**Six-axis arc welding robot, 6 kg payload, 1,422 mm reach**

**Who needs it**
- Job shops that weld steel frames by hand at two tables and can't find enough welders.
- They want one unit that a truck can set down: arm, stand, torch, wire feed and wire. Control cabinet and welding source are separate.

**Goals**
- Payload 6 kg, torch and its fittings included, centred up to 70 mm ahead of the tool face and 100 mm off its axis.
- Reach 1,422 mm from the vertical axis to the wrist centre.
- Straight seams 800 mm long, 1.1 m ahead and about 0.8 m above the floor, torch upright.
- Repeatability ±0.1 mm.
- A quarter turn between tables in 1 s, at full reach with full payload.

**Welding**
- 350 A at 60% duty, water-cooled torch, 1.2 mm wire.
- Welding current must not pass through the arm.
- A torch that hits a fixture must yield and stop the robot.

**Limits**
- Complete unit with full spool: at most 280 kg.
- Stand: at most 550 × 550 mm on the floor.
- Works in spatter, smoke and grinding dust.

**Must fit**
- Tools: ISO 9409-1-40-4-M6.
- Customers' own stands: four M16 bolts on a 260 mm square.
- Wire: 15 kg spool, EN ISO 544 S 300, bore 51 mm.
- Torch: Euro central connector.
- Cabinet: three-phase 200 V drives.
- Customers' tooling: 16 signal wires and two 6 mm air lines, available at the elbow.

**Business**
- 1,000 a year.
- Build cost at most €15,000, without cabinet and welding source.
- Tooling paid back within the first 3,000 robots.
- Processes and suppliers are open.

# The design

## What the arm has to hold up

The worst case is the arm stretched out level. I estimate 18 kg for the lower arm, 15 for the elbow casing, 9 for the feeder, 8 for the forearm and 2 for the wrist, plus 6 kg payload.

- **Elbow:** the masses beyond it give 11.7 kg m along the forearm and 6.9 kg m above it. √(11.7² + 6.9²) × 9.81 = 133 N m.
- **Shoulder:** 40 kg × 0.614 m + 18 × 0.307 + 13.6 = 43.7 kg m, or 428 N m.
- **Wrist:** the payload sits √(165² + 100²) = 193 mm from the bend axis. With the wrist's own weight that is 12 N m. About the tool axis it is 6 × 9.81 × 0.1 = 5.9 N m.

## Where the weight sits

| Choice | Alternative | Why it loses |
|---|---|---|
| Spool on the turret, feeder above the elbow | Spool on the feeder | 15.75 kg × 9.81 × 0.744 m adds 115 N m; 543 N m exceeds the shoulder's 490 |
| Elbow motor on the elbow axis | Motor low down, with a parallelogram | Saves 5.6 × 9.81 × 0.614 = 34 N m, but adds a rod and joints and holds the elbow under 180° of travel |
| One lower arm, on the right | Fork round the turret | Needs a second arm and bearing where the shoulder motor sits |
| Wrist motors in the forearm | Motors at the elbow, nested shafts | The two motors load the elbow with only 0.72 × 9.81 × (0.406 + 0.492) = 6 N m |
| Torch cable outside | Cable through a hollow wrist | Needs larger hollow reducers, against the cost aim |

The links add up to the reach: 150 + 614 + √(640² + 155²) = 1,422 mm. The one-sided arm pays with torsion: 40 kg × 9.81 × 0.151 m = 59 N m. Whether its deep ribbed channel is stiff enough for that isn't shown; its twist must be calculated.

The pedestal is 500 high, which puts the shoulder 950 above the floor. Its column is sized for stiffness. At the shoulder's 1,225 N m peak, the 220 × 8 square tube sees 2.6 MPa but tilts the tool by nearly 0.1 mm.

## Six drives, two kinds of reducer

| Axis | Needs, N m | Rated / peak, N m | Ratio | Motor at full speed |
|---|---|---|---|---|
| Swing | acceleration only | 238 / 740 | 104 | 3,810 rpm |
| Shoulder | 428 | 490 / 1,225 | 120 | 4,000 rpm |
| Elbow | 133 | 245 / 610 | 121 | 4,440 rpm |
| Roll | 12 | 19 / 43 | 80 | 5,470 rpm |
| Bend | 12 | 18 / 43 | 80 | 5,470 rpm |
| Twist | 5.9 | 7 / 23 | 50 | 5,080 rpm |

The large motors run to 4,500 rpm and the small ones to 6,000. Cables apart, the shoulder holds its load without a balancer, so there is none.

The first three axes get cycloidal reducers with built-in main bearings, which also take the tilting moment. The wrist gets strain wave sets of 90 to 150 g. Roll turns in a 70 × 100 × 13 crossed roller bearing and the tool flange in one of 40 × 56 × 8. All three wrist motors are the same 100 W type, which serves the cost aim.

## Getting two motions through a slim wrist

Both motors lie crosswise in the forearm. Belts of 558 and 387 mm run in its cheeks. The left belt drives the bend gear. The right one drives a cross shaft and a mitre pair, which turns the twist gear inside the wrist. Each motor slides 5.5 mm in to take its belt and 1.5 mm out to tension it.

The neck is a Ø70 tube with an 8 mm wall and four ribs. About 60 N m acts there, which is under 3 MPa even without the ribs; the elbow's 610 N m peak gives at most 28.

The bend bearings' inner rings slide on their journals. A shim picked for each wrist preloads them.

## Keeping 350 A out of the bearings

The current heats like 350 × √0.6 = 271 A without pause, so the link inside the feeder is 95 mm². A 14 mm laminate flange stands between tool flange and torch, and a 10 mm laminate plate under the feeder. One set of screws holds the laminate to the robot, and a separate set holds the welding parts to the laminate. The wire is live back to the spool, so the spool's hub and the wire couplings are plastic.

## Materials and processes at 1,000 a year

| Pieces | Material, process | What it asks of the shape |
|---|---|---|
| Pedestal | S235, cut, sawn, welded | Threads cut after welding |
| Base; turret | Cast iron; ductile iron, sand cast | Draft, cores, stock on the milled faces |
| Lower arm, elbow casing, forearm, wrist body, two covers | A356, sand cast | The same, but no cores in the wrist body |
| Forearm covers | A380, die cast | 2.5 mm wall, one shape for both sides |
| Input gears | 16MnCr5, turned and hobbed | Hub ends clear of the hob |
| Wrist shafts, housings, tool flange | C45, turned | Seats cut in one chucking where possible |
| Motor flange, bend cap, torch bracket, feeder plate | 6061-T6, turned, milled or cut | Plain bar and plate sizes |
| Cable and spool brackets, arm and turret covers | DC01, S235, laser cut, some bent | Inside radius 1.5 × thickness |
| Feeder housing | 5052 chassis and DC01 door, laser cut; DC01 hood, punched; all bent | The same |
| Insulators | Phenolic laminate | Threads right through |

Patterns for the large castings cost far less than dies. Only the forearm cover, at 2,000 a year, gets a die.

Motors, reducers, bearings, belts, the collision sensor, torch, wire drive and connectors are bought.

## Cables that turn with the arm

- In the base the harness rolls round a 110 mm radius in a U bent to 69 mm, clipped at both ends.
- It crosses shoulder and elbow in sleeved loops, clamped on the bundle itself.
- The wrist has its own harness, wound loosely round the roll shaft. It unplugs under the motor cover, so a worn one is changed alone.
- With the feeder above the elbow, the torch cable is only 1,100 mm long.

## Building and servicing it

Pedestal and base come first, then swing reducer, harness loop and turret. Lower arm and casing follow, each with its reducer. The roll unit goes in from both ends of the casing. The wrist is built on the bench and set between the cheeks. Covers close over the laid harness through slots, so no plugs are threaded through them. Torch, feeder and spool come last. A pin through two lugs zeroes the shoulder, and likewise the elbow. The other axes have marks.

## Check against the brief

- **Payload: not fully shown.** Every axis is rated above its static need; the shoulder is at 87%. Torch cable, conduit and supply lines aren't in that sum; their pull must be worked out and stay under the 62 N m left. The 3 kg torch set sits farther ahead, about 150 mm, but puts only 3 × 9.81 × 0.26 = 8 N m on the bend axis. Moving loads are to be tested.
- **Reach: met,** 1,422 mm.
- **Seam: met.** A 900 mm seam needs swing ±21°, roll ±30° and twist ±27°; the tip stands 812 above the floor. The bend is then only 6 to 7° from straight, which suits welding speed but not fast moves.
- **Repeatability: to be tested.**
- **Quarter turn: to be tested.** With about 60 kg m² at full reach, 740 / 60 = 12.3 rad/s². That gives 1.57 / 3.84 + 3.84 / 12.3 = 0.72 s, without the motor's own inertia.
- **350 A at 60%: to be tested** for heat.
- **Current kept out of the arm: to be tested.** The tightest gap is 1.4 mm, between the tool screws' heads and the sensor.
- **Yielding torch: not fully shown.** A spring-loaded sensor with a break contact carries it. The contact is wired to the welding source; a link from there to the robot's stop circuit must be added, and yielding and stop tested.
- **Mass: met by estimate,** 130 + 79 + 9 + 3 + 21 = 242 kg of 280.
- **Floor space: met,** 480 × 480 mm of 550 × 550.
- **Set down by truck: not shown.** The model has no lifting points yet; they must be added.
- **Spatter and dust: to be tested.** Seals, O-rings and covers close the drives.
- **Interfaces, 16 wires and two air lines: met.** M6 on a 40 mm circle, M16 on 260 mm, 50.5 mm spool hub, Euro socket, 200 V motors.
- **Cost and tooling: not costed.** The outside cable, shared wrist motor, sand castings and missing balancer serve them. Quotes for pieces and tools are needed before release.

Weak spots still open:
- The outside torch cable can catch on fixtures and passes close to its own hoses; it needs a guided route.
- A full-speed swing overrun bends the stop block, which must then be renewed. How far the arm runs on is to be calculated.
- The three wrist axes have no padded stops and rely on the control. Roll needs a hard stop or a safety-rated limit, to save its harness.
- The twist encoder's supply loses about 0.15 A × 7.1 m × 0.0175 / 0.14 = 0.13 V of 5 V in the arm. That leaves little for a long cabinet cable, whose supply cores must be sized for it.

design.py (build123d, millimetres) builds the pieces and their assembly, and ends with product, the parts list, where each made piece names the folder of its shop programs. Its other words: bodies: what moves as one, the first standing still; joins: how the copies of a body hold; joints: a tree, each at 0 in the pose drawn; couples: gears, screws, belts and cables; cables: drawn only; order: each copy with the way it comes from, and how far; show: about six seconds of the product at work; stands: false if it is held, hung or bolted down; mounted: what a wall, door or bench holds; yearly: how many are made in a year; spec: the ratings, loads, sizes and flows of such a product; drives: what moves each axis; tools: tool points with their payload; harnesses: wires and cables with their ends, holds and runs, cut to length; tolerances: datums, sizes and fits that matter, by piece. Part 1 of 6:

FILE: design.py
"""Six-axis arc welding robot, 6 kg payload, 1,422 mm reach, on its pedestal with torch, wire feeder and spool.

Every link is drawn in its own frame: x forward, y to the robot's left, z up, with the lower arm upright and the forearm level.
"""
import math
from bisect import bisect
from collections import namedtuple
from functools import cache
from itertools import accumulate

from build123d import *


# Machined features. side: the way the face looks; level: where it lies on that axis; points: the two other coordinates.
Facing = namedtuple("Facing", "side level box stock corner", defaults=[6, 10])
Bore = namedtuple("Bore", "side level points d depth cored fit lead_in", defaults=[0, False, True])  # a fit is H7
Spot = namedtuple("Spot", "side level points d depth")  # flat-bottomed: a spot face or counterbore
Annulus = namedtuple("Annulus", "side level points d depth boss")  # a recess round a boss
Drill = namedtuple("Drill", "side level points d depth sink angle", defaults=[0, None])  # angle: of the point, if not the carbide drill's
Ream = namedtuple("Ream", "side level points d depth")
Tap = namedtuple("Tap", "side level points d depth drilled", defaults=[0])
Slot = namedtuple("Slot", "side level points d depth travel")  # travel: along the first of the two coordinates
# A turned piece: outside and inside as (z, diameter, z, diameter, ... z); grooves as (diameter, from, to).
Turned = namedtuple("Turned", "outside inside grooves edge", defaults=[(), (), 0.5])


def polar(r, angle, centre=(0, 0)):
    return centre[0] + r * math.cos(math.radians(angle)), centre[1] + r * math.sin(math.radians(angle))


def ring(d, count, start=0, centre=(0, 0)):
    return [polar(d / 2, start + 360 * k / count, centre) for k in range(count)]


def grid(first, second):
    return [(a, b) for a in first for b in second]


def rect(a0, b0, a1, b1, r=0):
    return [(a0, b0, r), (a1, b0, r), (a1, b1, r), (a0, b1, r)]


# ---- Links and pose
PEDESTAL_HEIGHT = 500
SHOULDER_X, SHOULDER_Z, ARM_LENGTH, ROLL_Z, WRIST_X, FLANGE_X = 150, 450, 614, 155, 640, 95
POSE = {"swing": -10, "shoulder": -6, "elbow": -19, "roll": 0, "bend": -45, "twist": 0}
RANGE = {"swing": (-170, 170), "shoulder": (-90, 155), "elbow": (-83, 160), "roll": (-180, 180), "bend": (-135, 135), "twist": (-360, 360)}
CENTRE, SHOULDER, ELBOW, ROLL, WRIST = (0, 0), (SHOULDER_X, SHOULDER_Z), (0, ARM_LENGTH), (0, ROLL_Z), (WRIST_X, 0)

# ---- Shop sizes
DRAFT, STOCK, LEAD_IN, DRILL_POINT, JIG_DRILL_POINT = 1.5, 3, 0.5, 140, 118
PLAY, PRESS = 0.04, 0.01  # play comes off a spigot in its H7 bore; a bearing's seats are tight by the press
SLIDE = 0.01  # comes off a journal on which a bearing's standing inner ring slides (ISO 286 g6)
PIPE_EIGHTH, PIPE_THREE_EIGHTHS = 9.73, 16.66  # ISO 7 R 1/8 and 3/8
PITCH = {3: 0.5, 4: 0.7, 5: 0.8, 6: 1, 8: 1.25, PIPE_EIGHTH: 0.907, 10: 1.5, 12: 1.75, 16: 2}
TAP_DRILL = {3: 2.5, 4: 3.3, 5: 4.2, 6: 5, 8: 6.8, PIPE_EIGHTH: 8.8, 10: 8.5, 12: 10.2, 16: 14}
CLEAR = {3: 3.4, 4: 4.5, 5: 5.5, 6: 6.6, 8: 9, 10: 11, 12: 13, 16: 18}
NIP = 0.3  # stays open between two parts that clamp a bearing's ring, so that their screws load the ring
THIN_CORD, GLAND_WIDTH, GLAND_DEPTH = 1, 1.25, 0.8  # the wrist's O-rings and their recesses
WASHER, LOCK_WASHER, EARTH_SPOT = 1.6, 0.6, 1  # thick; an earth terminal lies on a toothed washer in a bare spot face
BUFFER, BUFFER_SIDE, OVERRUN = 10, 20, 2  # the stops' urethane pads; shoulder and elbow meet theirs a little over so many degrees past their ranges
ZERO_PIN = 6  # shoulder and elbow are zeroed by a pin through two lugs, the other axes by two dots that line up


def zero_mark(side, level, place, angle=None):
    return Drill(side, level, [place], 3, 1.5, angle=angle)


def swung(p, angle, centre=CENTRE):
    """A point turned about the origin and then moved to a centre."""
    return polar(math.hypot(*p), math.degrees(math.atan2(p[1], p[0])) + angle, centre)


# ---- Cycloidal reducers: z runs from the carrier's face to the crank gears
Cycloid = namedtuple("Cycloid", "carrier spigot flange flange_from flange_to length case_circle case_screw carrier_circle carrier_screw module face_ring spread")
LARGE = Cycloid(118, 146, 170, 22, 42, 56, 158, 6, 82, 10, 0.9, 108, 26)
MEDIUM = Cycloid(110, 136, 159, 22, 42, 56, 147, 6, 76, 10, 0.8, 100, 26)
SMALL = Cycloid(92, 113, 133, 21, 39, 53, 123, 5, 66, 8, 0.7, 82, 29)
CASE_SCREWS, CYCLOID_PINS, TOOTH_SUM, CRANK_GEAR_WIDTH, BACKLASH = 16, 40, 72, 8, 0.05
PINION_TEETH = {"swing": 20, "shoulder": 18, "elbow": 18}
CRANK_ANGLE = {"swing": 95, "shoulder": 0, "elbow": 0}  # where the first crank lies, between two groups of screws

# ---- Servo motors: z runs from the flange along the shaft
Motor = namedtuple("Motor", "frame length spigot circle cap")
SWING_MOTOR, SHOULDER_MOTOR, ELBOW_MOTOR = Motor(110, 140, 95, 130, 84), Motor(130, 172, 110, 145, 88), Motor(130, 130, 110, 145, 118)
MOTOR_FLANGE, MOTOR_SHAFT, MOTOR_SHAFT_LENGTH, KEY_WIDTH, KEY_TOP, KEY_END = 12, 19, 40, 5, 11.5, 34
MOTOR_WELL, INPUT_SEAL, INPUT_WAY = 33, (30, 47, 7), 36


def carrier_holes(size, axis, centre=CENTRE):
    return [polar(size.carrier_circle / 2, CRANK_ANGLE[axis] + 60 + 120 * group + size.spread * k, centre)
            for group in range(3) for k in (-1, 0, 1)]


def case_holes(size, centre=CENTRE):
    return ring(size.case_circle, CASE_SCREWS, 180 / CASE_SCREWS, centre)


# ---- Strain wave sets: z runs from the circular spline's seat toward the input; the cup hangs below
Wave = namedtuple("Wave", "spline width circle screws cup depth boss boss_circle boss_angle bore boss_screw boss_bore")
WAVE_17, WAVE_14 = Wave(60, 6.5, 54, 12, 43, 21.5, 27.2, 19, 30, 8, 5, 10), Wave(50, 6, 44, 6, 35.5, 18.5, 23, 17, 0, 6, 4, 11)
BOSS_THICK, CLAMP_RING, GENERATOR_HUB, FLAT_DEPTH, DIMPLE = 3.5, 2, 5, 0.5, 1
BOSS_PINS, BOSS_PIN, BOSS_PIN_SUNK = ring(21.5, 2, 120), 3, 5  # two spring pins between the six screws of a size 17 cup, which its pilot centres
BOSS_PIN_LENGTH, BOSS_PIN_WALL, BOSS_PIN_SLOT = 10, 0.6, 0.36  # ISO 8752, as fitted
WAVE_RATIO = {"roll": 80, "bend": 80, "twist": 50}
WRIST_MOTOR, WRIST_SHAFT, WRIST_SHAFT_LENGTH, WRIST_SHAFT_SHOULDER, WRIST_SHAFT_FLAT = Motor(60, 78, 50, 70, 40), 8, 26.2, 15.3, 20
BELT_PITCH, BELT_WIDTH, BELT_LENGTHS = 4.5, 6, (558, 387)
PULLEY_TEETH, PULLEY_D, PULLEY_Y, PULLEY_WEB, PULLEY_WIDTH = 20, 27.8, 52, 6.5, 9.5
PULLEY_SPACER = Turned((WRIST_SHAFT_SHOULDER, 12, WRIST_SHAFT_FLAT), (WRIST_SHAFT_SHOULDER, 8.1, WRIST_SHAFT_FLAT), (), 0.1)  # from a motor's shoulder to its pulley


def spline_holes(size, centre=CENTRE):
    return ring(size.circle, size.screws, 180 / size.screws, centre)


def boss_holes(size, centre=CENTRE):
    return ring(size.boss_circle, 6, size.boss_angle, centre)


# ---- Base
BASE_SIDE, BASE_PLATE, BASE_BOLT_PITCH, DRUM_D, DRUM_TOP = 300, 20, 260, 296, 172
DRUM_STEP, DRUM_NECK_D, DRUM_BLEND, ZERO_BOSS = 144, 292, 8, rect(130, -10, 145, 10, 2)
BOX_BACK, BOX_FRONT, BOX_HALF, BOX_NECK, BOX_TOP, BASE_WALL = -245, -170, 146, 98, 140, 9
BASE_FLOOR, BASE_HUB_D, BASE_SUMP = 14, 168, 104
BOX_WINDOW = rect(-120, 24, 120, 118, 12)
SWING_FACE, SWING_MOTOR_Z = 180, 235
BASE_HUB_TOP = SWING_FACE - MEDIUM.flange_to
BASE_BOLTS = grid(*[(-BASE_BOLT_PITCH / 2, BASE_BOLT_PITCH / 2)] * 2)
BASE_DOWELS, BASE_FIXTURE = grid([100], (-132, 132)), ring(250, 8, 22.5)
LOOP_R, LOOP_START, LOOP_END = 110, 152, 140  # where the harness's rolling loop is clipped to base and turret
PLATE_SCREWS = grid((-130, 0, 130), (14, 128))
# Rubber-lined steel clips at the ends of the harness's loops; each bore is 1 to 2 mm under its bundle
Clip = namedtuple("Clip", "bore reach")
SWING_CLIP, ARM_CLIP, CLIP_WALL, CLIP_WIDTH, CLIP_FOOT = Clip(18, 18), Clip(15, 16), 2.5, 20, 2
BASE_EARTH, BASE_EARTH_Z = (-96, 0), 116  # a boss on the back of the hub
STOP_SCREWS, STOP_SEAT, BOLT_SEAT = grid([-172], (-28, 28)), BOX_TOP - 2, BASE_PLATE - 2
EARTH_BOLT, EARTH_BOLT_WASHER = (-205, 118), 0.8  # M8, outside on the connector box, for the site's earth lead of 6 mm2 or more
DATUM, DATUM_HALF = 153, 30  # the plate's two setting faces, in front and on the right
BASE_CUTS = {
    "fixture counterbores": Drill("-Z", -STOCK, BASE_FIXTURE, 17, 8, angle=JIG_DRILL_POINT),
    "fixture holes": Drill("-Z", -STOCK, BASE_FIXTURE, CLEAR[6], BASE_FLOOR + 5),
    "underside": Facing("-Z", 0, (-255, -160, 160, 155), STOCK),
    "front datum": Facing("-Z", BASE_PLATE, (DATUM, -DATUM_HALF - 12, DATUM + 20, DATUM_HALF + 12), BASE_PLATE),
    "right datum": Facing("-Z", BASE_PLATE, (-DATUM_HALF - 12, -DATUM - 20, DATUM_HALF + 12, -DATUM), BASE_PLATE),
    "dowel holes": Ream("-Z", 0, BASE_DOWELS, 16, BASE_PLATE + 2),
    "locating hole": Ream("-Z", 0, [(132, -102)], 12, BASE_PLATE + 2),
    "clip thread": Tap("-Z", 0, [polar(LOOP_R + SWING_CLIP.reach, LOOP_START)], 6, BASE_FLOOR + 2),
    "rim": Facing("+Z", DRUM_TOP, (-150, -150, 150, 150), STOCK),
    "hub face": Bore("+Z", BASE_HUB_TOP + STOCK, [CENTRE], BASE_HUB_D + 8, STOCK, MEDIUM.spigot - 12),
    "reducer seat": Bore("+Z", BASE_HUB_TOP, [CENTRE], MEDIUM.spigot, 16, MEDIUM.spigot - 10, True),
    "reducer threads": Tap("+Z", BASE_HUB_TOP, case_holes(MEDIUM), 6, 12),
    "stop seat": Facing("+Z", STOP_SEAT, (-201, -46, -148, 46), STOCK),
    "stop threads": Tap("+Z", STOP_SEAT, STOP_SCREWS, 12, 17),
    "bolt seats": Spot("+Z", BOLT_SEAT + STOCK, BASE_BOLTS, 33, STOCK),
    "bolt holes": Drill("-Z", 0, BASE_BOLTS, CLEAR[16], BASE_PLATE + 1),
    "plate threads": Tap("-X", BOX_BACK, PLATE_SCREWS, 5, 11),
    "earth face": Spot("+Z", BASE_EARTH_Z + STOCK, [BASE_EARTH], 20, STOCK),
    "earth thread": Tap("+Z", BASE_EARTH_Z, [BASE_EARTH], 5, 11),
    "earth bolt face": Spot("+Z", BOX_TOP, [EARTH_BOLT], 20, BOX_TOP - STOP_SEAT),
    "earth bolt thread": Tap("+Z", STOP_SEAT, [EARTH_BOLT], 8, 14),
    "zero mark": zero_mark("+X", DRUM_D / 2 - 3.3, (0, DRUM_TOP - 14), JIG_DRILL_POINT),  # under the stop screw
}

# ---- Turret
DISC_D, DISC_UNDER, DISC_TOP, TURRET_WALL = 336, 175, 197, 8
SHOULDER_BOSS_D, SHOULDER_RIM_Y, SHOULDER_FACE, SHOULDER_MOTOR_Y = 186, -58, -20, 35
TUB_ROWS = [(188, -92, 146, -98, 128, 3), (222, -92, 152, -94, 126, 3), (270, -92, 174, -90, 128, 3),  # z, back, front, right, left, fullness
            (340, -92, 206, -78, 126, 3.4), (400, -92, 226, -54, 104, 3), (452, -92, 238, -50, 80, 3)]
TUB_RIM = [(-130, 268), (-70, 268, 20), (-50, 342, 20), (50, 342, 25), (95, 470), (-130, 470)]  # what is open above the swing motor
# A rib from the swing motor's seat to the front wall carries the shoulder boss; the motor lifts out past its edge
TUB_RIB, TUB_RIB_THICK = [(52, 190), (240, 190), (240, SHOULDER_Z), (72, SHOULDER_Z), (72, 400), (62, 360), (62, 226, 6), (52, 226)], 16
MOTOR_SCOOP = [(0, 38), (96, 38, 4), (130, 112), (133, 190), (0, 190)]  # radius, y
ARM_SCOOP = [(0, -59), (120, -59), (150, -100), (0, -100)]  # room for the lower arm as it reaches down
CABLE_BOX_R, CABLE_BOX_HALF, CABLE_BOX_UNDER, CABLE_BOX_TOP = 224, 92, 185, 262
CABLE_WINDOW, CABLE_WINDOW_HALF, CABLE_NOTCH = rect(-136, 150, -94, 215, 4), 52, rect(-160, 204, -101, 290, 8)
LID_FRONT, LID_SCREWS, LID_FRONT_SCREW = -75, [(-213, 0), (-190, -79), (-190, 79), (-162, 80)], (-86, -72)
SWING_MOTOR_SCREWS, SHOULDER_MOTOR_SCREWS = ring(SWING_MOTOR.circle, 4, 45), ring(SHOULDER_MOTOR.circle, 4, 45, SHOULDER)
SWING_PORT_LEVELS, SHOULDER_PORT_X = (162, 152), 240
SPOOL_PAD_Y, SPOOL_PAD = 168, rect(-58, 214, 58, 340, 10)
SPOOL_PAD_SCREWS = grid((-35, 15), (268, 308))
SIDE_COVER_Y, SIDE_POSTS, SIDE_FLANGE_SCREWS = -180, [(-58, 196), (30, 196)], grid([-179], (200, 244))
SADDLE_AT, SADDLE_ANGLE, SADDLE_Y, SADDLE_PITCH = (40, 284), 40, -133.5, 60
SADDLE_SCREWS = ring(SADDLE_PITCH, 2, SADDLE_ANGLE + 90, SADDLE_AT)
TOP_LUG, SHOULDER_ZERO = [(112, 520), (184, 520), (174, 573, 8), (124, 573, 8)], (-18, 113)  # the zero pin's place from the shoulder
SHOULDER_BACK, SHOULDER_DOWN = RANGE["shoulder"][0] - OVERRUN, RANGE["shoulder"][1] + OVERRUN
ARM_HEEL, ARM_SHIN = (-48, -78, 129), (60, -127, 150)  # where the lower arm meets the back stop and the front stop, in its own frame


def lug_face(touch, sense, angle, centre, half=13, corner=3):
    """The two corners of the face that carries a pad. The other link, turned by the angle, meets the pad at touch, with its face toward sense * x."""
    x, _, z = touch
    return [(*swung((x + sense * BUFFER, z + k * half), angle, centre), corner) for k in (-1, 1)]


STOP_LUG = [(104, 262, 6), (104, 310, 6), *lug_face(ARM_SHIN, 1, -SHOULDER_DOWN, SHOULDER, 26, 6)]
BACK_LUG = [(6, 296, 6), (58, 296, 6), (58, 340, 12), *lug_face(ARM_HEEL, -1, -SHOULDER_BACK, SHOULDER, 15, 4)]
LUG_ROOT, STOP_LUG_Y, BACK_LUG_Y = -40, -140, -92
STOP_LUG_THREADS, BACK_LUG_THREAD = [(115, 274), (130, 274), (130, 289)], (38, 342)  # for the limit switches, an option that is not fitted
FOOT_PAD = rect(30, 190, 98, 228, 6)
SWING_DOG, DOG_R = rect(140, 172, 176, 198, 4), 157
DOG_HOLES = [polar(DOG_R, angle) for angle in range(-60, 46, 15)]  # the stop screw stands in front; more of them cut the swing down
TURRET_FIXTURE = [(20, 88), (-68, -20), (-68, 20), (-190, -40), (-190, 40)]  # all clear of the grease ways
SWING_PORTS = [polar(42, CRANK_ANGLE["swing"] + turn) for turn in (0, 236)]
TURRET_CUTS = {
    "underside": Facing("-Z", DISC_UNDER, (-172, -172, 182, 172), 8),
    "stop screw threads": Tap("-Z", DISC_UNDER, DOG_HOLES, 12, 29, 32),
    "swing carrier seat": Bore("-Z", DISC_UNDER, [CENTRE], MEDIUM.carrier, SWING_FACE - DISC_UNDER, 0, True),
    "grease wells": Drill("-Z", SWING_FACE, SWING_PORTS, 14, 12),
    "clip thread": Tap("-Z", DISC_UNDER, [polar(LOOP_R + SWING_CLIP.reach, LOOP_END)], 6, 12),
    "fixture holes": Drill("-Z", DISC_UNDER, TURRET_FIXTURE, CLEAR[6], 33),
    "swing seal seat": Bore("-Z", SWING_FACE, [CENTRE], INPUT_SEAL[1], 13, 0, True),
    "swing input way": Bore("-Z", SWING_FACE + 13, [CENTRE], INPUT_WAY, 14),
    "swing carrier holes": Drill("-Z", SWING_FACE, carrier_holes(MEDIUM, "swing"), CLEAR[10], 27),
    "swing motor reliefs": Spot("-Z", DISC_UNDER, SWING_MOTOR_SCREWS, 10, 40),
    "swing motor threads": Tap("-Z", DISC_UNDER + 40, SWING_MOTOR_SCREWS, 8, 26),
    "swing motor face": Spot("+Z", SWING_MOTOR_Z + STOCK, ring(62, 16), 50, STOCK),
    "swing motor lugs": Spot("+Z", SWING_MOTOR_Z + STOCK, ring(SWING_MOTOR.circle - 24, 4, 45) + SWING_MOTOR_SCREWS, 23, STOCK),
    "swing motor well": Bore("+Z", SWING_MOTOR_Z, [CENTRE], SWING_MOTOR.spigot, MOTOR_WELL, 0, True, False),  # the motor's spigot has the lead-in
    "front wall": Facing("+Z", CABLE_BOX_TOP + 7, (-105, -106, LID_FRONT, 106), 7),
    "lid face": Facing("+Z", CABLE_BOX_TOP, (-240, -106, LID_FRONT, 106), 7),
    "lid threads": Tap("+Z", CABLE_BOX_TOP, [*LID_SCREWS, LID_FRONT_SCREW], 5, 11),
    "spool pad": Facing("+Y", SPOOL_PAD_Y, (-64, 208, 64, 346), 6),
    "spool threads": Tap("+Y", SPOOL_PAD_Y, SPOOL_PAD_SCREWS, 8, 19),
    "shoulder motor face": Bore("+Y", SHOULDER_MOTOR_Y + 12, [SHOULDER], 168, 12, 96),
    "shoulder motor well": Bore("+Y", SHOULDER_MOTOR_Y, [SHOULDER], SHOULDER_MOTOR.spigot, MOTOR_WELL, 0, True),
    "shoulder seal seat": Bore("+Y", SHOULDER_MOTOR_Y - MOTOR_WELL, [SHOULDER], INPUT_SEAL[1], INPUT_SEAL[2], 0, True),
    "shoulder motor threads": Tap("+Y", SHOULDER_MOTOR_Y, SHOULDER_MOTOR_SCREWS, 8, 16),
    "zero pin hole": Ream("+Y", 0, [swung(SHOULDER_ZERO, 0, SHOULDER)], ZERO_PIN, 42),
    "swing inlet face": Spot("+Y", 170, [(SWING_PORTS[0][0], SWING_FACE + 6)], 14, 170 - SWING_PORT_LEVELS[0]),
    "swing inlet": Tap("+Y", SWING_PORT_LEVELS[0], [(SWING_PORTS[0][0], SWING_FACE + 6)], PIPE_EIGHTH, 9, 116),
    "post faces": Spot("-Y", SIDE_COVER_Y - 2, SIDE_POSTS, 25, 2),
    "post threads": Tap("-Y", SIDE_COVER_Y, SIDE_POSTS, 5, 11),
    "cover flange threads": Tap("-Y", -CABLE_BOX_HALF, SIDE_FLANGE_SCREWS, 5, 10),
    "saddle threads": Tap("-Y", SADDLE_Y, SADDLE_SCREWS, 5, 11),
    "stop lug threads": Tap("-Y", STOP_LUG_Y, STOP_LUG_THREADS, 5, 8),
    "back lug thread": Tap("-Y", BACK_LUG_Y, [BACK_LUG_THREAD], 5, 8),
    "case room": Bore("-Y", SHOULDER_RIM_Y - 22, [SHOULDER], SHOULDER_BOSS_D + 14, 22, LARGE.flange),
    "screw room": Bore("-Y", SHOULDER_RIM_Y, [SHOULDER], LARGE.flange + 5, 33, 0),
    "shoulder carrier seat": Bore("-Y", SHOULDER_FACE - 5, [SHOULDER], LARGE.carrier, 5, 0, True),
    "shoulder input way": Bore("-Y", SHOULDER_FACE, [SHOULDER], INPUT_WAY, 16),
    "shoulder carrier holes": Drill("-Y", SHOULDER_FACE, carrier_holes(LARGE, "shoulder", SHOULDER), CLEAR[10], 23),
    "swing outlet face": Spot("+X", 170, [(SWING_PORTS[1][1], SWING_FACE + 6)], 14, 170 - SWING_PORT_LEVELS[1]),
    "swing outlet": Tap("+X", SWING_PORT_LEVELS[1], [(SWING_PORTS[1][1], SWING_FACE + 6)], PIPE_EIGHTH, 9, 111),
    "shoulder inlet face": Spot("+X", SHOULDER_PORT_X + 4, [(SHOULDER_FACE + 8, SHOULDER_Z)], 14, 4),
    "shoulder inlet": Tap("+X", SHOULDER_PORT_X, [(SHOULDER_FACE + 8, SHOULDER_Z)], PIPE_EIGHTH, 9, 75),
}

# ---- Lower arm
ARM_PARTING, ARM_INNER, ARM_OUTER, ARM_FLOOR, ARM_WEB = -116, -62, -186, -146, -136
ELBOW_BOSS_D, ELBOW_FACE, ELBOW_RIM_Y, ELBOW_DISH_Y, ELBOW_HUB_D, ELBOW_HUB_Y = 160, -98, -131, -121, 40, -126
ARM_ROWS = [(-12, 46, 5), (30, 55, 26), (80, 61, 58), (135, 60, 75), (470, 60, 75), (520, 63, 62), (570, 70, 34), (618, 73, 13)]  # z, half width, height
CHANNEL_ROWS = [(-20, 30, -118), (50, 29, -120), (150, 25, ARM_FLOOR), (460, 25, ARM_FLOOR), (540, 38, -123), (600, 50, -122)]  # z, half width, floor
ARM_BAYS, ARM_BAY_HALF, ARM_WINDOWS = [(150, 212), (222, 330), (340, 372), (382, 462)], 45, [(0, 280), (0, 408)]
ARM_COVER_SCREWS = grid((-35, 35), (175, 396))
ARM_LUGS = {-65: rect(-49, 104, -8, 143, 5), -97: rect(-48, 486, -10, 518, 5)}  # they take the zero pins; by the y of their faces
ELBOW_ZERO, ELBOW_ZERO_ANGLE = (28, -89), -30  # the pin's place in the casing's lug, and the elbow's angle at which it goes in
ARM_ELBOW_ZERO = swung(ELBOW_ZERO, ELBOW_ZERO_ANGLE, ELBOW)
ELBOW_DOWN, ELBOW_BACK = RANGE["elbow"][0] - OVERRUN, RANGE["elbow"][1] + OVERRUN
CASING_CHIN, CASING_NAPE = (122, -77, 45), (47, -73, 122)  # where the casing meets the elbow's two pads, in its own frame
CHIN_TOUCH = (-CASING_CHIN[2], CASING_CHIN[1], CASING_CHIN[0])  # the same, turned so that its face looks along x
ELBOW_STOPS_Y = -62.5
ELBOW_STOPS = [[(14, 478, 4), (14, 508, 4), *lug_face(CHIN_TOUCH, 1, ELBOW_DOWN - 90, ELBOW)],
               [(-46, 497, 3), (-46, 522, 3), *lug_face(CASING_NAPE, -1, ELBOW_BACK, ELBOW)]]
ARM_CLIPS, ARM_CLIP_Y, ARM_EARTH = [(0, 190), (0, 437)], ARM_FLOOR - 10, (14, 245)  # the clips stand on bars, so that the sleeves clear the floor
ARM_CLIP_SCREWS = [(x + ARM_CLIP.reach, z) for x, z in ARM_CLIPS]
ELBOW_SCREW_Y, SHOULDER_OUTLET = -114, (34, -30)
ARM_CUTS = {
    "shoulder face": Facing("+Y", ARM_INNER, (-100, -100, 100, 104), 5),
    "elbow face": Facing("+Y", ARM_INNER, (-86, ARM_LENGTH - 90, 86, ARM_LENGTH + 86), 5),
    "case seat": Bore("+Y", ARM_INNER, [CENTRE], LARGE.spigot, 16, 120, True),
    "case threads": Tap("+Y", ARM_INNER, case_holes(LARGE), 6, 17, 56),
    "case room": Bore("+Y", ARM_INNER, [ELBOW], SMALL.flange + 7, ARM_INNER - ELBOW_FACE - 5),
    "carrier seat": Bore("+Y", ELBOW_FACE + 5, [ELBOW], SMALL.carrier, 5, 0, True),
    "carrier holes": Drill("+Y", ELBOW_FACE, carrier_holes(SMALL, "elbow", ELBOW), CLEAR[8], 24),
    "clip threads": Tap("+Y", ARM_WEB, ARM_CLIP_SCREWS, 6, 22),
    "earth thread": Tap("+Y", ARM_WEB, [ARM_EARTH], 5, 12),
    "cover face": Facing("-Y", ARM_OUTER, (-55, 80, 55, 530), 5),
    "cover threads": Tap("-Y", ARM_OUTER, ARM_COVER_SCREWS, 5, 11),
    "carrier counterbores": Bore("-Y", ELBOW_SCREW_Y - 10, carrier_holes(SMALL, "elbow", ELBOW), 18, 10),
    "earth face": Spot("-Y", ARM_FLOOR - 2, [ARM_EARTH], 14, EARTH_SPOT + 2),
    "shoulder zero hole": Ream("+Y", max(ARM_LUGS), [SHOULDER_ZERO], ZERO_PIN, 10),
    "elbow zero seat": Spot("+Y", ARM_INNER, [ARM_ELBOW_ZERO], 10, ARM_INNER - min(ARM_LUGS)),
    "elbow zero hole": Ream("+Y", min(ARM_LUGS), [ARM_ELBOW_ZERO], ZERO_PIN, 10),
    "grease outlet": Tap("-Y", ARM_PARTING, [SHOULDER_OUTLET], PIPE_EIGHTH, 9, 24),
    "grease inlet": Tap("-Y", ELBOW_HUB_Y, [ELBOW], PIPE_EIGHTH, 9, 29),
}

# ---- Elbow casing
CASING_RIGHT, ELBOW_MOTOR_Y, ELBOW_HOUSING_D = -59, 25, 152
TUBE_D, TUBE_BACK, TUBE_FRONT, CHAMBER_D = 140, 47, 195, 124
CASING_WEB = [(20, -40), (100, 28, 20), (126, 38, 10), (182, 96), (182, 140), (52, 140), (52, 74, 6), (0, 60)]
CASING_WEDGE = [(72, 30, 4), (146, 100, 6), (146, 140), (72, 140)]
TUBE_PAD, TUBE_PAD_Y, WEDGE_Y = rect(146, 150, 190, 176, 3), 73, 64
TUBE_PAD_THREADS, WEDGE_THREADS = grid((156, 180), [163]), grid((86, 130), [110])  # for the user's brackets
CASING_LUG, CASING_LUG_Y = rect(14, -97, 42, -50, 5), (-44, 10)  # it takes the zero pin
CHIN_LUG, CHIN_LUG_Y, NAPE_LUG = rect(106, 43, 138, 72, 5), -90, rect(TUBE_BACK - 4, 110, 60, 160, 3)  # they meet the elbow's pads
ROLL_INLET, ROLL_PILOT, ROLL_PILOT_DEPTH = (61, ROLL_Z), 66, 5.5
WRIST_WAY = (-48, 141)  # the wrist harness passes from its plugs under the motor cover into the chamber
CASING_HOLLOW = [(80, 48, 8), (118, 50, 8), (160, 104, 4), (80, 104, 4)]
FEEDER_PADS, FEEDER_PAD_TOP = (66, 139), ROLL_Z + 75
FEEDER_PAD_SCREWS = grid(FEEDER_PADS, (-34, 34))
ELBOW_BOX, ELBOW_BOX_Y, ELBOW_BOX_OUT = (69, 100, 180, 218), -72, -165
CASING_WINDOW = rect(78, 151, 164, 204, 14)
ELBOW_BOX_FLANGE, ELBOW_BOX_SCREWS = rect(52, 99, 193, 219, 14), [(61, 116), (61, 202), (186, 130), (186, 188)]
ELBOW_BOX_SLOPE, SLEEVE_HOLE, SLEEVE_HOLE_D = [(-166, 166), (-104, 99)], (123, 133), 46
SLEEVE_NOTCH = 38  # from the hole to the rim, so that the box goes on over the laid harness
TONGUE_WIDTH, TONGUE_Z, TONGUE_HEIGHT = 48, 106.5, 31  # the cable support's tongue shuts that notch from inside
USER_SOCKET_AT, AIR_OUTLETS = (104, 191), [(140, 198), (160, 182)]
SUPPORT_AT, SUPPORT_SCREWS = (140, 152), [polar(u, 45, polar(29, -45, (140, 152))) for u in (-6, 6)]
SUPPORT_ANGLE, SUPPORT_FACE, SUPPORT_CLIP, SUPPORT_TILT = 225, 14, (0, 40), 29  # its clip leads the harness down to the casing's window
SUPPORT_BOLT = polar(ARM_CLIP.reach, SUPPORT_TILT - 90, SUPPORT_CLIP)
ELBOW_MOTOR_SCREWS, ELBOW_OUTLET = ring(ELBOW_MOTOR.circle, 4, 45), (0, -35)
ROLL_SPLINE_X, ROLL_NOSE_X, ROLL_SEAL, ROLL_BEARING, CHAMBER_BACK, CHAMBER_FRONT = 56.5, 92, (28, 40, 7), (70, 100, 13), 66, 172
ROLL_FLANGE_SCREWS, RETAINER_SCREWS, RETAINER_SPIGOT, REAR_WAY, CHAMBER_TIE = ring(75, 4), ring(116, 6, 30), 2, (-38, 118), (-34, 189)
COVER_SCREWS = [(0, 220), (-64, 150), (64, 150)]
CASING_CUTS = {
    "reducer face": Bore("-Y", CASING_RIGHT - STOCK, [CENTRE], ELBOW_HOUSING_D + 2, STOCK, 92),
    "case seat": Bore("-Y", CASING_RIGHT, [CENTRE], SMALL.spigot, 16, 92, True),
    "case threads": Tap("-Y", CASING_RIGHT, case_holes(SMALL), 5, 14),
    "box face": Facing("-Y", ELBOW_BOX_Y, (46, 94, 200, 224), STOCK),
    "box threads": Tap("-Y", ELBOW_BOX_Y, ELBOW_BOX_SCREWS + SUPPORT_SCREWS, 4, 8),
    "zero pin hole": Ream("-Y", CASING_LUG_Y[0], [ELBOW_ZERO], ZERO_PIN, 26),
    "zero pin way": Drill("+Y", CASING_LUG_Y[1], [ELBOW_ZERO], CLEAR[ZERO_PIN], 30),
    "motor face": Facing("+Y", ELBOW_MOTOR_Y, (-71, -71, 71, 71), STOCK),
    "motor well": Bore("+Y", ELBOW_MOTOR_Y, [CENTRE], ELBOW_MOTOR.spigot, MOTOR_WELL, 0, True),
    "seal seat": Bore("+Y", ELBOW_MOTOR_Y - MOTOR_WELL, [CENTRE], INPUT_SEAL[1], INPUT_SEAL[2], 0, True),
    "input way": Bore("+Y", ELBOW_MOTOR_Y - MOTOR_WELL - INPUT_SEAL[2], [CENTRE], INPUT_WAY, 16),
    "motor threads": Tap("+Y", ELBOW_MOTOR_Y, ELBOW_MOTOR_SCREWS, 8, 16),
    "front face": Facing("+X", TUBE_FRONT, (-74, ROLL_Z - 74, 74, ROLL_Z + 74), 5),
    "bearing seat": Bore("+X", TUBE_FRONT, [ROLL], ROLL_BEARING[1] - PRESS, RETAINER_SPIGOT + ROLL_BEARING[2], 86, True),
    "retainer threads": Tap("+X", TUBE_FRONT, [(y, z + ROLL_Z) for y, z in RETAINER_SCREWS], 4, 10),
    "back face": Facing("-X", TUBE_BACK, (-76, 80, 76, 230), 5),
    "O-ring recess": Bore("-X", TUBE_BACK, [ROLL], ROLL_PILOT + 2 * GLAND_WIDTH, GLAND_DEPTH, 28),
    "flange pilot": Bore("-X", TUBE_BACK, [ROLL], ROLL_PILOT, ROLL_PILOT_DEPTH, 28, True, False),
    "spline seat": Bore("-X", TUBE_BACK + ROLL_PILOT_DEPTH, [ROLL], WAVE_17.spline, ROLL_SPLINE_X - TUBE_BACK - ROLL_PILOT_DEPTH, 28, True, False),  # flange and spline have the lead-ins
    "cup room": Bore("-X", ROLL_SPLINE_X, [ROLL], WAVE_17.cup + 2, 23.5, 28),
    "roll seal seat": Bore("-X", ROLL_SPLINE_X + 23.5, [ROLL], ROLL_SEAL[1], ROLL_SEAL[2], 28, True),
    "spline threads": Tap("-X", ROLL_SPLINE_X, spline_holes(WAVE_17, ROLL), 3, 7),
    "flange threads": Tap("-X", TUBE_BACK, [(y, z + ROLL_Z) for y, z in ROLL_FLANGE_SCREWS] + COVER_SCREWS, 4, 9.2, 10.4),
    "tie mount hole": Drill("-X", TUBE_BACK, [CHAMBER_TIE], CLEAR[4], 21),
    "roll inlet face": Spot("+Y", TUBE_D / 2, [ROLL_INLET], 10, 1),
    "roll inlet": Tap("+Y", TUBE_D / 2 - 1, [ROLL_INLET], 6, 8),
    "roll inlet way": Drill("+Y", TUBE_D / 2 - 1, [ROLL_INLET], 4, 48),
    "tube pad threads": Tap("+Y", TUBE_PAD_Y, TUBE_PAD_THREADS, 4, 6),
    "wedge threads": Tap("+Y", WEDGE_Y, WEDGE_THREADS, 6, 9),
    "cable way": Drill("-X", TUBE_BACK, [REAR_WAY], 23, 22, 25),
    "wrist cable way": Drill("-X", TUBE_BACK, [WRIST_WAY], 16, 22, 17),
    "feeder pads": Facing("+Z", FEEDER_PAD_TOP, (48, -50, 158, 50), 5),
    "feeder threads": Tap("+Z", FEEDER_PAD_TOP, FEEDER_PAD_SCREWS, 8, 16.5, 18.5),
    "outlet face": Spot("-Z", -ELBOW_HOUSING_D / 2, [ELBOW_OUTLET], 14, 3),
    "grease outlet": Tap("-Z", 3 - ELBOW_HOUSING_D / 2, [ELBOW_OUTLET], PIPE_EIGHTH, 8.5, 27),
}
COVER_BACK, COVER_WALL, COVER_UNDER, COVER_CAP_Y = -82, 4, 88.55, 56.5
COVER_CAP = Turned((-6, 33, -4, 31.9, 0, 44, 6), (-6, 29, 3, 0, 6))
# Motor cover and turret lid go on over the laid leads by a slot from the rim to the hole; a split grommet is then put round the lead
GROMMET_HOLE, GROMMET_FLANGE, GROMMET_BORES = 20, 30, {"Grommet": 9.5, "Small grommet": 6.5}
COVER_SLOT, LID_SLOT = 9, 12  # a rubber strip fills the cover's slot; the lid's lies on the cable box's wall
COVER_SECTION, COVER_BOSS, COVER_GROMMET = [(-59, 86, 22), (59, 86, 22), (59, 215, 52), (-59, 215, 52)], (-22, 152), (-48, -16)
COVER_CUTS = {"rim": Facing("+X", TUBE_BACK, (-76, 80, 76, 232), 2), "screw holes": Drill("+X", TUBE_BACK, COVER_SCREWS, CLEAR[4], COVER_WALL + 1),
              "cable hole": Spot("-Z", 87, [COVER_GROMMET], GROMMET_HOLE, 8),
              "cable slot": Slot("-Z", 85, [((COVER_GROMMET[0] + TUBE_BACK) / 2, COVER_GROMMET[1])], COVER_SLOT, 9, TUBE_BACK - COVER_GROMMET[0]),
              "cap seat": Spot("+Y", COVER_CAP_Y + 3, [COVER_BOSS], 45, 3), "cap hole": Spot("+Y", COVER_CAP_Y, [COVER_BOSS], 32, 7),
              # Two flats on the right side, milled since raised pads would not draw
              "long flat": Slot("-Y", -59, [(-2, 116)], 20, 2.2, 14), "round flat": Spot("-Y", -57, [(-52, 116)], 14, 1.3)}
ELBOW_BOX_CUTS = {"rim": Facing("+Y", ELBOW_BOX_Y, (46, 94, 200, 224), 2), "screw holes": Drill("+Y", ELBOW_BOX_Y, ELBOW_BOX_SCREWS, CLEAR[4], 6),
                  "socket hole": Drill("-Y", ELBOW_BOX_OUT, [USER_SOCKET_AT], 24.5, 5),
                  "union holes": Drill("-Y", ELBOW_BOX_OUT, AIR_OUTLETS, 14.5, 5)}

# ---- Forearm and wrist body
FOREARM_BACK, FOREARM_FLANGE, NECK_D, NECK_BORE, RIB_SPAN, RIB = 209, 228, 70, 54, 90, 14
FOREARM_REAR, FOREARM_R, FOREARM_HALF, FOREARM_WIDTH = 368, 50, 52, 130
CHEEK_IN, CHEEK_OUT, FORK_HALF, FORK_WEB, WRIST_HALF, WRIST_D, WRIST_FACE = 32, 39, 40, 6, 31, 92, 53
FORK_GAP = [(560, -22, 14), (560, 22, 14), (507, 75, 8), (720, 75, 8), (720, -75, 8), (507, -75, 8)]  # the root falls back where the nose swings in
SIDE_SCREW_R = 45
SIDE_SCREWS = [(FOREARM_REAR - SIDE_SCREW_R, 0), *grid((446, 562), (-SIDE_SCREW_R, SIDE_SCREW_R)), (WRIST_X + SIDE_SCREW_R, 0)]
BEND_MOTOR_X, TWIST_MOTOR_X = (WRIST_X - (length - PULLEY_TEETH * BELT_PITCH) / 2 for length in BELT_LENGTHS)
MOTOR_BAY = rect(336, -42, 545, 42, 22)
MOTOR_WINDOWS = {1: rect(446, -39, 536, 39, 16), -1: [(346, -39, 22), (444, -39, 16), (444, 39, 16), (346, 39, 22)]}
CHEEK_BORE, HOUSING_FLANGE, HOUSING_CIRCLE = 64, 80, 72
BELT_SLACK, BELT_TAKE_UP = 5.5, 1.5  # a motor slides in until its belt passes the pulley's flange, and out to tension it
BELT_TRAVEL, SLOT_SHIFT = BELT_SLACK + BELT_TAKE_UP, (BELT_SLACK - BELT_TAKE_UP) / 2
HOUSING_SCREWS = {"+Y": ring(HOUSING_CIRCLE, 9, 20), "-Y": ring(HOUSING_CIRCLE, 4, 45)}
WRIST_MOTOR_SCREWS = {"+Y": ring(WRIST_MOTOR.circle, 2, -45, (BEND_MOTOR_X, 0)), "-Y": ring(WRIST_MOTOR.circle, 2, 45, (TWIST_MOTOR_X, 0))}
ROLL_HUB_D, ROLL_HUB_FACE, FOREARM_CIRCLE, FOREARM_SEAT = 132, 218, 120, FOREARM_FLANGE - 1
FOREARM_SCREWS = [p for start in (-11, 11) for p in ring(FOREARM_CIRCLE, 4, start)]  # a long bit passes the body's four flat sides
FOREARM_DOWEL = polar(FOREARM_CIRCLE / 2 - 15, 0)
MOTOR_SLOTS = {side: [(a + SLOT_SHIFT, b) for a, b in points] for side, points in WRIST_MOTOR_SCREWS.items()}
MOTOR_WASHER, WASHER_PAD = (4.3, 12, WASHER), 2  # DIN 7349 washers bridge the slots, on cast pads that are faced away
NECK_TIE, NECK_TIE_Y, BAY_TIE = (333, 0), -24, (449, 33)  # the wrist harness's tie mounts, screwed on from the right recess
RIB_THREADS = grid([294], (-37, 37))  # in the neck's side ribs, for the user's own hose clips
FOREARM_CUTS = {
    **{f"{name} {side}": cut for side, other, y, x in (("+Y", "-Y", 1, BEND_MOTOR_X), ("-Y", "+Y", -1, TWIST_MOTOR_X)) for name, cut in {
        "cover face": Facing(side, y * FOREARM_HALF, (312, -54, 696, 54), 2),
        "cover threads": Tap(side, y * FOREARM_HALF, SIDE_SCREWS, 5, 10),
        "housing face": Bore(side, y * (FORK_HALF + FORK_WEB), [WRIST], HOUSING_FLANGE + 1, FORK_HALF + FORK_WEB - CHEEK_OUT),
        "housing seat": Bore(side, y * CHEEK_OUT, [WRIST], CHEEK_BORE, CHEEK_OUT - CHEEK_IN + STOCK + 1, 0, True),
        "housing threads": Tap(side, y * CHEEK_OUT, [(WRIST_X + a, b) for a, b in HOUSING_SCREWS[side]], 4, 9),
        "spigot slot": Slot(side, y * CHEEK_OUT, [(x + SLOT_SHIFT, 0)], WRIST_MOTOR.spigot + 0.4, 10, BELT_TRAVEL),
        "washer seats": Slot(side, y * (CHEEK_OUT + WASHER_PAD), MOTOR_SLOTS[side], MOTOR_WASHER[1] + 6, WASHER_PAD, BELT_TRAVEL),
        "screw slots": Slot(side, y * (CHEEK_OUT + WASHER_PAD), MOTOR_SLOTS[side], CLEAR[4], 12, BELT_TRAVEL),
        "motor seat": Facing(other, y * CHEEK_IN, (x - 33, -33, x + 32 + BELT_SLACK, 33), 2)}.items()},
    "tie mount holes": Drill("-Y", -CHEEK_OUT, [NECK_TIE, BAY_TIE], CLEAR[4], 17),
    "flange face": Facing("-X", FOREARM_BACK, (-74, -74, 74, 74), 5),
    "hub seat": Bore("-X", FOREARM_BACK, [CENTRE], ROLL_HUB_D, ROLL_HUB_FACE - FOREARM_BACK, NECK_BORE - 2, True),
    "flange holes": Drill("-X", ROLL_HUB_FACE, FOREARM_SCREWS, CLEAR[6], 11),
    "dowel hole": Ream("-X", ROLL_HUB_FACE, [FOREARM_DOWEL], 6, 5),
    **{f"screw seat {side}": Facing(side, int(side[0] + "1") * (FOREARM_HALF - 1), (FOREARM_SEAT, -30, FOREARM_SEAT + 22, 30), 20)
       for side in ("+Y", "-Y", "+Z", "-Z")},
    **{f"inner cheeks {side}": Facing(side, -int(side[0] + "1"), (WRIST_X - 62, -CHEEK_IN, WRIST_X + 62, CHEEK_IN), FOREARM_R + 2) for side in ("+Z", "-Z")},
    "rib spot faces": Spot("+Z", RIB / 2 + 9, RIB_THREADS, 10, 9),
    "rib threads": Tap("+Z", RIB / 2, RIB_THREADS, 5, 8, 10),
    "roll zero mark": zero_mark("+Y", TUBE_D / 2, (FOREARM_BACK + 4, 0)),
    "bend zero mark": zero_mark("+Z", FOREARM_R + 0.5, (WRIST_X, CHEEK_OUT + 4)),
}
BEND_BEARING, CROSS_BEARING, PILOT_BEARING, PILOT_BALL = (60, 78, 10), (55, 72, 9), (4, 9, 4), 1.6
WRIST_BALL = 4.8  # of the bend and cross bearings
# The pilot bearing floats in its seat on a wave spring, which takes up the scatter of the bend unit's stack and preloads both input bearings
PILOT_SPRING, PILOT_SPRING_ROOM, PILOT_SPRING_FREE = (7.2, 8.8, 0.2), 1, 1.4  # bore, outside, thick; fitted and free height
BEND_OUTPUT_Y, NOSE_SIDE, NOSE_SPIGOT, NOSE_SCREWS = 19, 76, 56, grid((-22, 22), (-31, 31))
WRIST_PORT_X, WRIST_PORTS = -43, grid([-6], (-8, 8))  # the gear room's inlet, and the outlet that it shares with both reducers
BEND_DRAIN, TWIST_DRAIN = (-19, WRIST_PORTS[1][1]), polar(16.2, 180)  # the ways from the reducers to that outlet

WRIST_CUTS = {
    "left face": Facing("+Y", WRIST_HALF, (-50, -50, 62, 50), STOCK),
    "left bearing seat": Bore("+Y", WRIST_HALF, [CENTRE], BEND_BEARING[1] - PRESS, BEND_BEARING[2], 0, True),
    "left relief": Bore("+Y", WRIST_HALF - BEND_BEARING[2], [CENTRE], 73, 0.5),
    "flexspline seat": Bore("+Y", BEND_OUTPUT_Y + 1.5, [CENTRE], WAVE_17.boss, 1.5, 0, True, False),  # the pins lead the cup in
    "pilot seat": Bore("+Y", BEND_OUTPUT_Y, [CENTRE], PILOT_BEARING[1] + PLAY / 4, PILOT_BEARING[2] + PILOT_SPRING_ROOM, 0, True),
    "flexspline threads": Tap("+Y", BEND_OUTPUT_Y, boss_holes(WAVE_17), WAVE_17.boss_screw, 10, 12),
    "flexspline dowel holes": Ream("+Y", BEND_OUTPUT_Y, BOSS_PINS, BOSS_PIN, BOSS_PIN_SUNK),
    "bend drain": Drill("+Y", BEND_OUTPUT_Y + 1.5, [BEND_DRAIN], 4, 26),
    "twist drain": Drill("+X", WRIST_FACE - 12.5, [TWIST_DRAIN], 3, 26),
    "zero mark": zero_mark("+Z", WRIST_D / 2 - 0.5, (0, WRIST_HALF - 4)),
    "right face": Facing("-Y", -WRIST_HALF, (-50, -50, 62, 50), STOCK),
    "right bearing seat": Bore("-Y", -WRIST_HALF, [CENTRE], CROSS_BEARING[1] - PRESS, CROSS_BEARING[2], 0, True),
    "right relief": Bore("-Y", CROSS_BEARING[2] - WRIST_HALF, [CENTRE], 67, 2),
    "gear room": Bore("-Y", CROSS_BEARING[2] - WRIST_HALF + 2, [CENTRE], 32, 25),
    "nose face": Facing("+X", WRIST_FACE, (-36, -42, 36, 42), 4),
    "nose seat": Bore("+X", WRIST_FACE, [CENTRE], NOSE_SPIGOT, 12.5, 0, True),
    "cartridge room": Bore("+X", WRIST_FACE - 12.5, [CENTRE], 27.6, 22),
    "mitre room": Bore("+X", WRIST_FACE - 34.5, [CENTRE], 21.5, 13),
    "nose threads": Tap("+X", WRIST_FACE, NOSE_SCREWS, 4, 13),
    "grease port faces": Spot("-X", -WRIST_D / 2, WRIST_PORTS, 9, WRIST_D / 2 + WRIST_PORT_X),
    "grease ports": Tap("-X", WRIST_PORT_X, WRIST_PORTS, 6, 8, 33),
}

# ---- Input gears: z from the motor's flange
GEAR_HUB_FROM, GEAR_WIDTH = 10, 11
KEY_RELIEF = (2 * KEY_TOP + 1, KEY_END - 1, KEY_END + 3)  # an undercut into which the keyway is slotted
GEAR_END = {"swing": 121, "shoulder": 121, "elbow": 70}
GEAR_SIZE = {"swing": MEDIUM, "shoulder": LARGE, "elbow": SMALL}
INPUT_GEARS = {axis: Turned((GEAR_HUB_FROM, INPUT_SEAL[0], hub, stem, GEAR_END[axis] - GEAR_WIDTH,
                             GEAR_SIZE[axis].module * (PINION_TEETH[axis] + 2), GEAR_END[axis]),
                            (GEAR_HUB_FROM, MOTOR_SHAFT, MOTOR_SHAFT_LENGTH, CLEAR[5], GEAR_END[axis]), [KEY_RELIEF])
               for axis, hub, stem in (("swing", 52, 13), ("shoulder", 50, 12), ("elbow", 42, 10.5))}  # each hub ends clear of the hob's run-out

# ---- Roll unit: z is the casing's x
ROLL_MOTOR_X, ROLL_OUTPUT_X, ROLL_BEARING_X, RETAINER_FRONT = 35, ROLL_SPLINE_X + WAVE_17.depth, TUBE_FRONT - RETAINER_SPIGOT - ROLL_BEARING[2], 208
ROLL_BEARING_FRONT, MOTOR_SEAL, ROLL_OUTLET = TUBE_FRONT - RETAINER_SPIGOT, (10, 22, 6), (14, 37, 41)
ROLL_STEM, ROLL_CABLE_HOLE, ROLL_SHAFT_SCREWS, HUB_SEAL = 20, (-18.5, 0), ring(60, 6, 30), (80, 100, 7)
CABLE_BUSH = (7.5, 16, 10.5)  # split; it is put round the laid harness through the casing's window, and grips it when pushed home
ROLL_MOTOR_SCREWS, GREASE_SCREW, VENT_SCREW = ring(WRIST_MOTOR.circle, 2, -45), 6, 5
MOTOR_SEAL_X, MOTOR_FLANGE_END = ROLL_MOTOR_X + 3, TUBE_BACK + ROLL_PILOT_DEPTH - 0.5
MOTOR_FLANGE_TURNED = Turned((ROLL_MOTOR_X, 83, TUBE_BACK, ROLL_PILOT - PLAY, MOTOR_FLANGE_END),
                             (ROLL_MOTOR_X, WRIST_MOTOR.spigot, MOTOR_SEAL_X, MOTOR_SEAL[1], MOTOR_SEAL_X + MOTOR_SEAL[2], 16,
                              TUBE_BACK - 1, 61, MOTOR_FLANGE_END))
MOTOR_FLANGE_CUTS = {"screw holes": Drill("-Z", ROLL_MOTOR_X, ROLL_FLANGE_SCREWS, CLEAR[4], 13),
                     "motor threads": Tap("-Z", ROLL_MOTOR_X, ROLL_MOTOR_SCREWS, 4, 8.2, 9.4),
                     "outlet well": Drill("+Z", TUBE_BACK - 1, [(ROLL_OUTLET[0], 14)], 4, 5.5),
                     "outlet face": Spot("+Y", ROLL_OUTLET[1] + 4, [ROLL_OUTLET[::2]], 8, 4),
                     "outlet": Tap("+Y", ROLL_OUTLET[1], [ROLL_OUTLET[::2]], VENT_SCREW, 8),
                     "outlet way": Drill("+Y", ROLL_OUTLET[1], [ROLL_OUTLET[::2]], 3, 23)}
ROLL_SHAFT = Turned((ROLL_OUTPUT_X - 3, WAVE_17.boss_bore - PLAY, ROLL_OUTPUT_X, ROLL_SEAL[0], 96, ROLL_STEM,
                     ROLL_BEARING_X - 8, 78, ROLL_BEARING_X, ROLL_BEARING[0], ROLL_BEARING_X + 3 - NIP))
ROLL_SHAFT_CUTS = {"hub screw holes": Drill("+Z", ROLL_SHAFT.outside[-1], ROLL_SHAFT_SCREWS, CLEAR[4], 12),
                   "cable hole": Drill("+Z", ROLL_SHAFT.outside[-1], [ROLL_CABLE_HOLE], CABLE_BUSH[1], 12, CABLE_BUSH[1] + 1),
                   "flexspline threads": Tap("-Z", ROLL_OUTPUT_X, boss_holes(WAVE_17), WAVE_17.boss_screw, 8),
                   "flexspline dowel holes": Ream("-Z", ROLL_OUTPUT_X, BOSS_PINS, BOSS_PIN, BOSS_PIN_SUNK)}
ROLL_HUB = Turned((ROLL_BEARING_X + 3, ROLL_BEARING[0] + PRESS, ROLL_BEARING_FRONT, HUB_SEAL[0], FOREARM_BACK, ROLL_HUB_D - 0.1, ROLL_HUB_FACE),
                  (ROLL_BEARING_X + 3, 51, ROLL_HUB_FACE))
ROLL_HUB_CUTS = {"forearm threads": Tap("-Z", FOREARM_BACK, FOREARM_SCREWS, 6, 11),
                 "shaft threads": Tap("-Z", ROLL_BEARING_X + 3, ROLL_SHAFT_SCREWS, 4, 11),
                 "driver holes": Drill("-Z", FOREARM_BACK, RETAINER_SCREWS, 8, 10),
                 "dowel hole": Ream("-Z", FOREARM_BACK, [FOREARM_DOWEL], 6, 11)}
RETAINER = Turned((ROLL_BEARING_FRONT, ROLL_BEARING[1] - PRESS - PLAY, TUBE_FRONT + NIP, TUBE_D, RETAINER_FRONT),
                  (ROLL_BEARING_FRONT, 90, RETAINER_FRONT - HUB_SEAL[2], HUB_SEAL[1], RETAINER_FRONT))
RETAINER_PORT_Z, RETAINER_PORT_R = TUBE_FRONT + 4.5, TUBE_D / 2 - 1  # the ports lie clear of the feeder; the grease screw on the left is also the roll's fixed zero mark
RETAINER_CUTS = {"counterbores": Spot("+Z", RETAINER_FRONT, RETAINER_SCREWS, 8, 5),
                 "screw holes": Drill("+Z", RETAINER_FRONT - 5, RETAINER_SCREWS, CLEAR[4], 9),
                 **{f"{name} {part}": cut
                    for name, side, level, d in (("grease", "+X", RETAINER_PORT_R, GREASE_SCREW), ("vent", "-X", -RETAINER_PORT_R, VENT_SCREW))
                    for part, cut in (("face", Spot(side, math.copysign(TUBE_D / 2, level), [(0, RETAINER_PORT_Z)], 8, 1)),
                                      ("thread", Tap(side, level, [(0, RETAINER_PORT_Z)], d, 8)),
                                      ("way", Drill(side, level, [(0, RETAINER_PORT_Z)], 2.2, 25)))}}

# ---- Bend and twist drives in the cheeks: z is the distance from the forearm's middle
BEND_SPLINE_Y = BEND_OUTPUT_Y + WAVE_17.depth
BEND_CAP_Y, INPUT_BEARING, CROSS_SHAFT_BEARING, CROSS_LIP = BEND_SPLINE_Y + WAVE_17.width, (8, 16, 4), (15, 28, 7), 39.5
SHAFT_END = PULLEY_Y + PULLEY_WEB - 0.3
MITRE_TEETH, MITRE_MODULE, MITRE_FACE, MITRE_FRONT, MITRE_BACK, SHIM = 24, 0.8, 4, 7.2, 21, 0.5  # the shims are picked to set the backlash
BEND_RING, BEND_CAP_THICK, BEND_INLET = 46, 3, (20, 0)  # an O-ring lies on each face of the circular spline
BEND_GLAND, BEND_RIM = BEND_RING + 2 * GLAND_WIDTH, BEND_CAP_Y + BEND_CAP_THICK + 0.5
PRELOAD_SHIM = (CROSS_BEARING[0] + 0.1, 61, 1)  # picked for each wrist, 0.03 thicker than the gap measured, to preload its two bearings
BEND_JOURNAL, CROSS_JOURNAL = BEND_BEARING[0] - SLIDE, CROSS_BEARING[0] - SLIDE  # both housings slide in by hand; the preload keeps the inner rings on their shoulders
BEND_HOUSING = Turned((WRIST_HALF - BEND_BEARING[2], BEND_JOURNAL, WRIST_HALF, CHEEK_BORE - PLAY, CHEEK_OUT, HOUSING_FLANGE, 48, 64, BEND_RIM),
                      (WRIST_HALF - BEND_BEARING[2], WAVE_17.cup + 2, BEND_SPLINE_Y - GLAND_DEPTH, BEND_GLAND, BEND_SPLINE_Y, WAVE_17.spline, BEND_RIM), (), 0.3)
BEND_HOUSING_CUTS = {"screw holes": Drill("+Z", 48, HOUSING_SCREWS["+Y"], CLEAR[4], 10),
                     "spline threads": Tap("+Z", BEND_SPLINE_Y, spline_holes(WAVE_17), 3, 7.5)}
# The input bearing lies between the cap's lip and a light retaining ring, and so takes the wave generator's thrust both ways
INPUT_BEARING_Y, BEND_CAP_BOSS = PULLEY_Y - INPUT_BEARING[2], 22
INPUT_RING = (INPUT_BEARING[1], 16.6, 0.46, 0.85, 2)  # bore, groove, thick, how far it stands into the bore, gap
BEND_CAP = Turned((BEND_CAP_Y, WAVE_17.spline - PLAY / 2, BEND_CAP_Y + BEND_CAP_THICK, 47, PULLEY_Y + 1),
                  (BEND_CAP_Y, 13.5, INPUT_BEARING_Y, INPUT_BEARING[1] - PRESS, PULLEY_Y + 1), [(INPUT_RING[1], PULLEY_Y - 0.1, PULLEY_Y + 0.5)], 0.2)
BEND_CAP_RECESS = {"boss face": Bore("-Z", BEND_CAP_Y, [CENTRE], BEND_CAP_BOSS + 0.5, 0.2),
                   "O-ring recess": Annulus("-Z", BEND_CAP_Y, [CENTRE], BEND_GLAND, GLAND_DEPTH, BEND_CAP_BOSS)}
BEND_CAP_CUTS = {"screw holes": Drill("+Z", BEND_CAP_Y + BEND_CAP_THICK, spline_holes(WAVE_17), CLEAR[3], 4),
                 "grease inlet": Tap("+Z", PULLEY_Y + 1, [BEND_INLET], 4, 7)}
BEND_SHAFT = Turned((BEND_OUTPUT_Y - PILOT_BEARING[2], PILOT_BEARING[0] + PRESS / 2, BEND_OUTPUT_Y, 5.5, 33, WAVE_17.bore - 0.02,
                     BEND_CAP_Y - 0.3, 10, INPUT_BEARING_Y, WRIST_SHAFT + PRESS / 2, SHAFT_END), (), (), 0.3)
CROSS_BEARINGS_Y = (CROSS_LIP - 2 * CROSS_SHAFT_BEARING[2], CROSS_LIP - CROSS_SHAFT_BEARING[2])
CROSS_HOUSING = Turned((WRIST_HALF - CROSS_BEARING[2], CROSS_JOURNAL, WRIST_HALF + PRELOAD_SHIM[2],
                        CHEEK_BORE - PLAY, CHEEK_OUT, HOUSING_FLANGE, 44),
                       (WRIST_HALF - CROSS_BEARING[2], CROSS_SHAFT_BEARING[1] - PRESS, CROSS_LIP, 25, CROSS_LIP + 1.5, 38, 44),  # a socket spanner fits round the nut
                       [(29.4, CROSS_BEARINGS_Y[0] - 1.3, CROSS_BEARINGS_Y[0])], 0.3)  # groove to DIN 472
CROSS_HOUSING_CUTS = {"screw holes": Drill("+Z", 44, HOUSING_SCREWS["-Y"], CLEAR[4], 6)}
CROSS_SHAFT = Turned((MITRE_FRONT + 0.3, WRIST_SHAFT, MITRE_BACK, 18.5, CROSS_BEARINGS_Y[0],
                      CROSS_SHAFT_BEARING[0] + PRESS, 48, 11, PULLEY_Y, WRIST_SHAFT, SHAFT_END), (), (), 0.3)
BEARING_NUT_THREAD = (CROSS_SHAFT_BEARING[0], 1, CROSS_LIP - 1.5, 48)  # diameter, pitch, from, to
BEARING_NUT, NUT_RING = Turned((0, 21, 1, 25, 5), (0, CROSS_SHAFT_BEARING[0], 5), (), 0.3), (15.1, 21, 2)  # DIN 981 KM 2, on a support ring


def shaft_flat(start, end, d=WRIST_SHAFT):
    return Facing("+X", d / 2 - FLAT_DEPTH, (-12, start, 12, end), FLAT_DEPTH, 3)


def dimple(z, size):
    """The seat of a wave generator's set screw, which takes its torque and its thrust."""
    return Drill("+X", size.bore / 2, [(0, z)], 3.1, DIMPLE)


BEND_SHAFT_CUTS = {"pulley flat": shaft_flat(PULLEY_Y, SHAFT_END + 2), "set screw dimple": dimple(BEND_SPLINE_Y - GENERATOR_HUB / 2, WAVE_17),
                   "end thread": Tap("+Z", SHAFT_END, [CENTRE], 4, 8.5, 10)}
CROSS_SHAFT_CUTS = {"pulley flat": shaft_flat(PULLEY_Y, SHAFT_END + 2), "gear flat": shaft_flat(MITRE_FRONT - 2, MITRE_BACK - 3),
                    "pulley thread": Tap("+Z", SHAFT_END, [CENTRE], 4, 9), "gear thread": Tap("-Z", MITRE_FRONT + 0.3, [CENTRE], 4, 9)}

# ---- Twist cartridge and tool flange: z is the distance from the wrist centre
TWIST_BEARING, TWIST_INPUT_BEARING, NOSE_FRONT, NOSE_COVER, NOSE_CORNER = (40, 56, 8), (8, 22, 11), 81, 8, 10
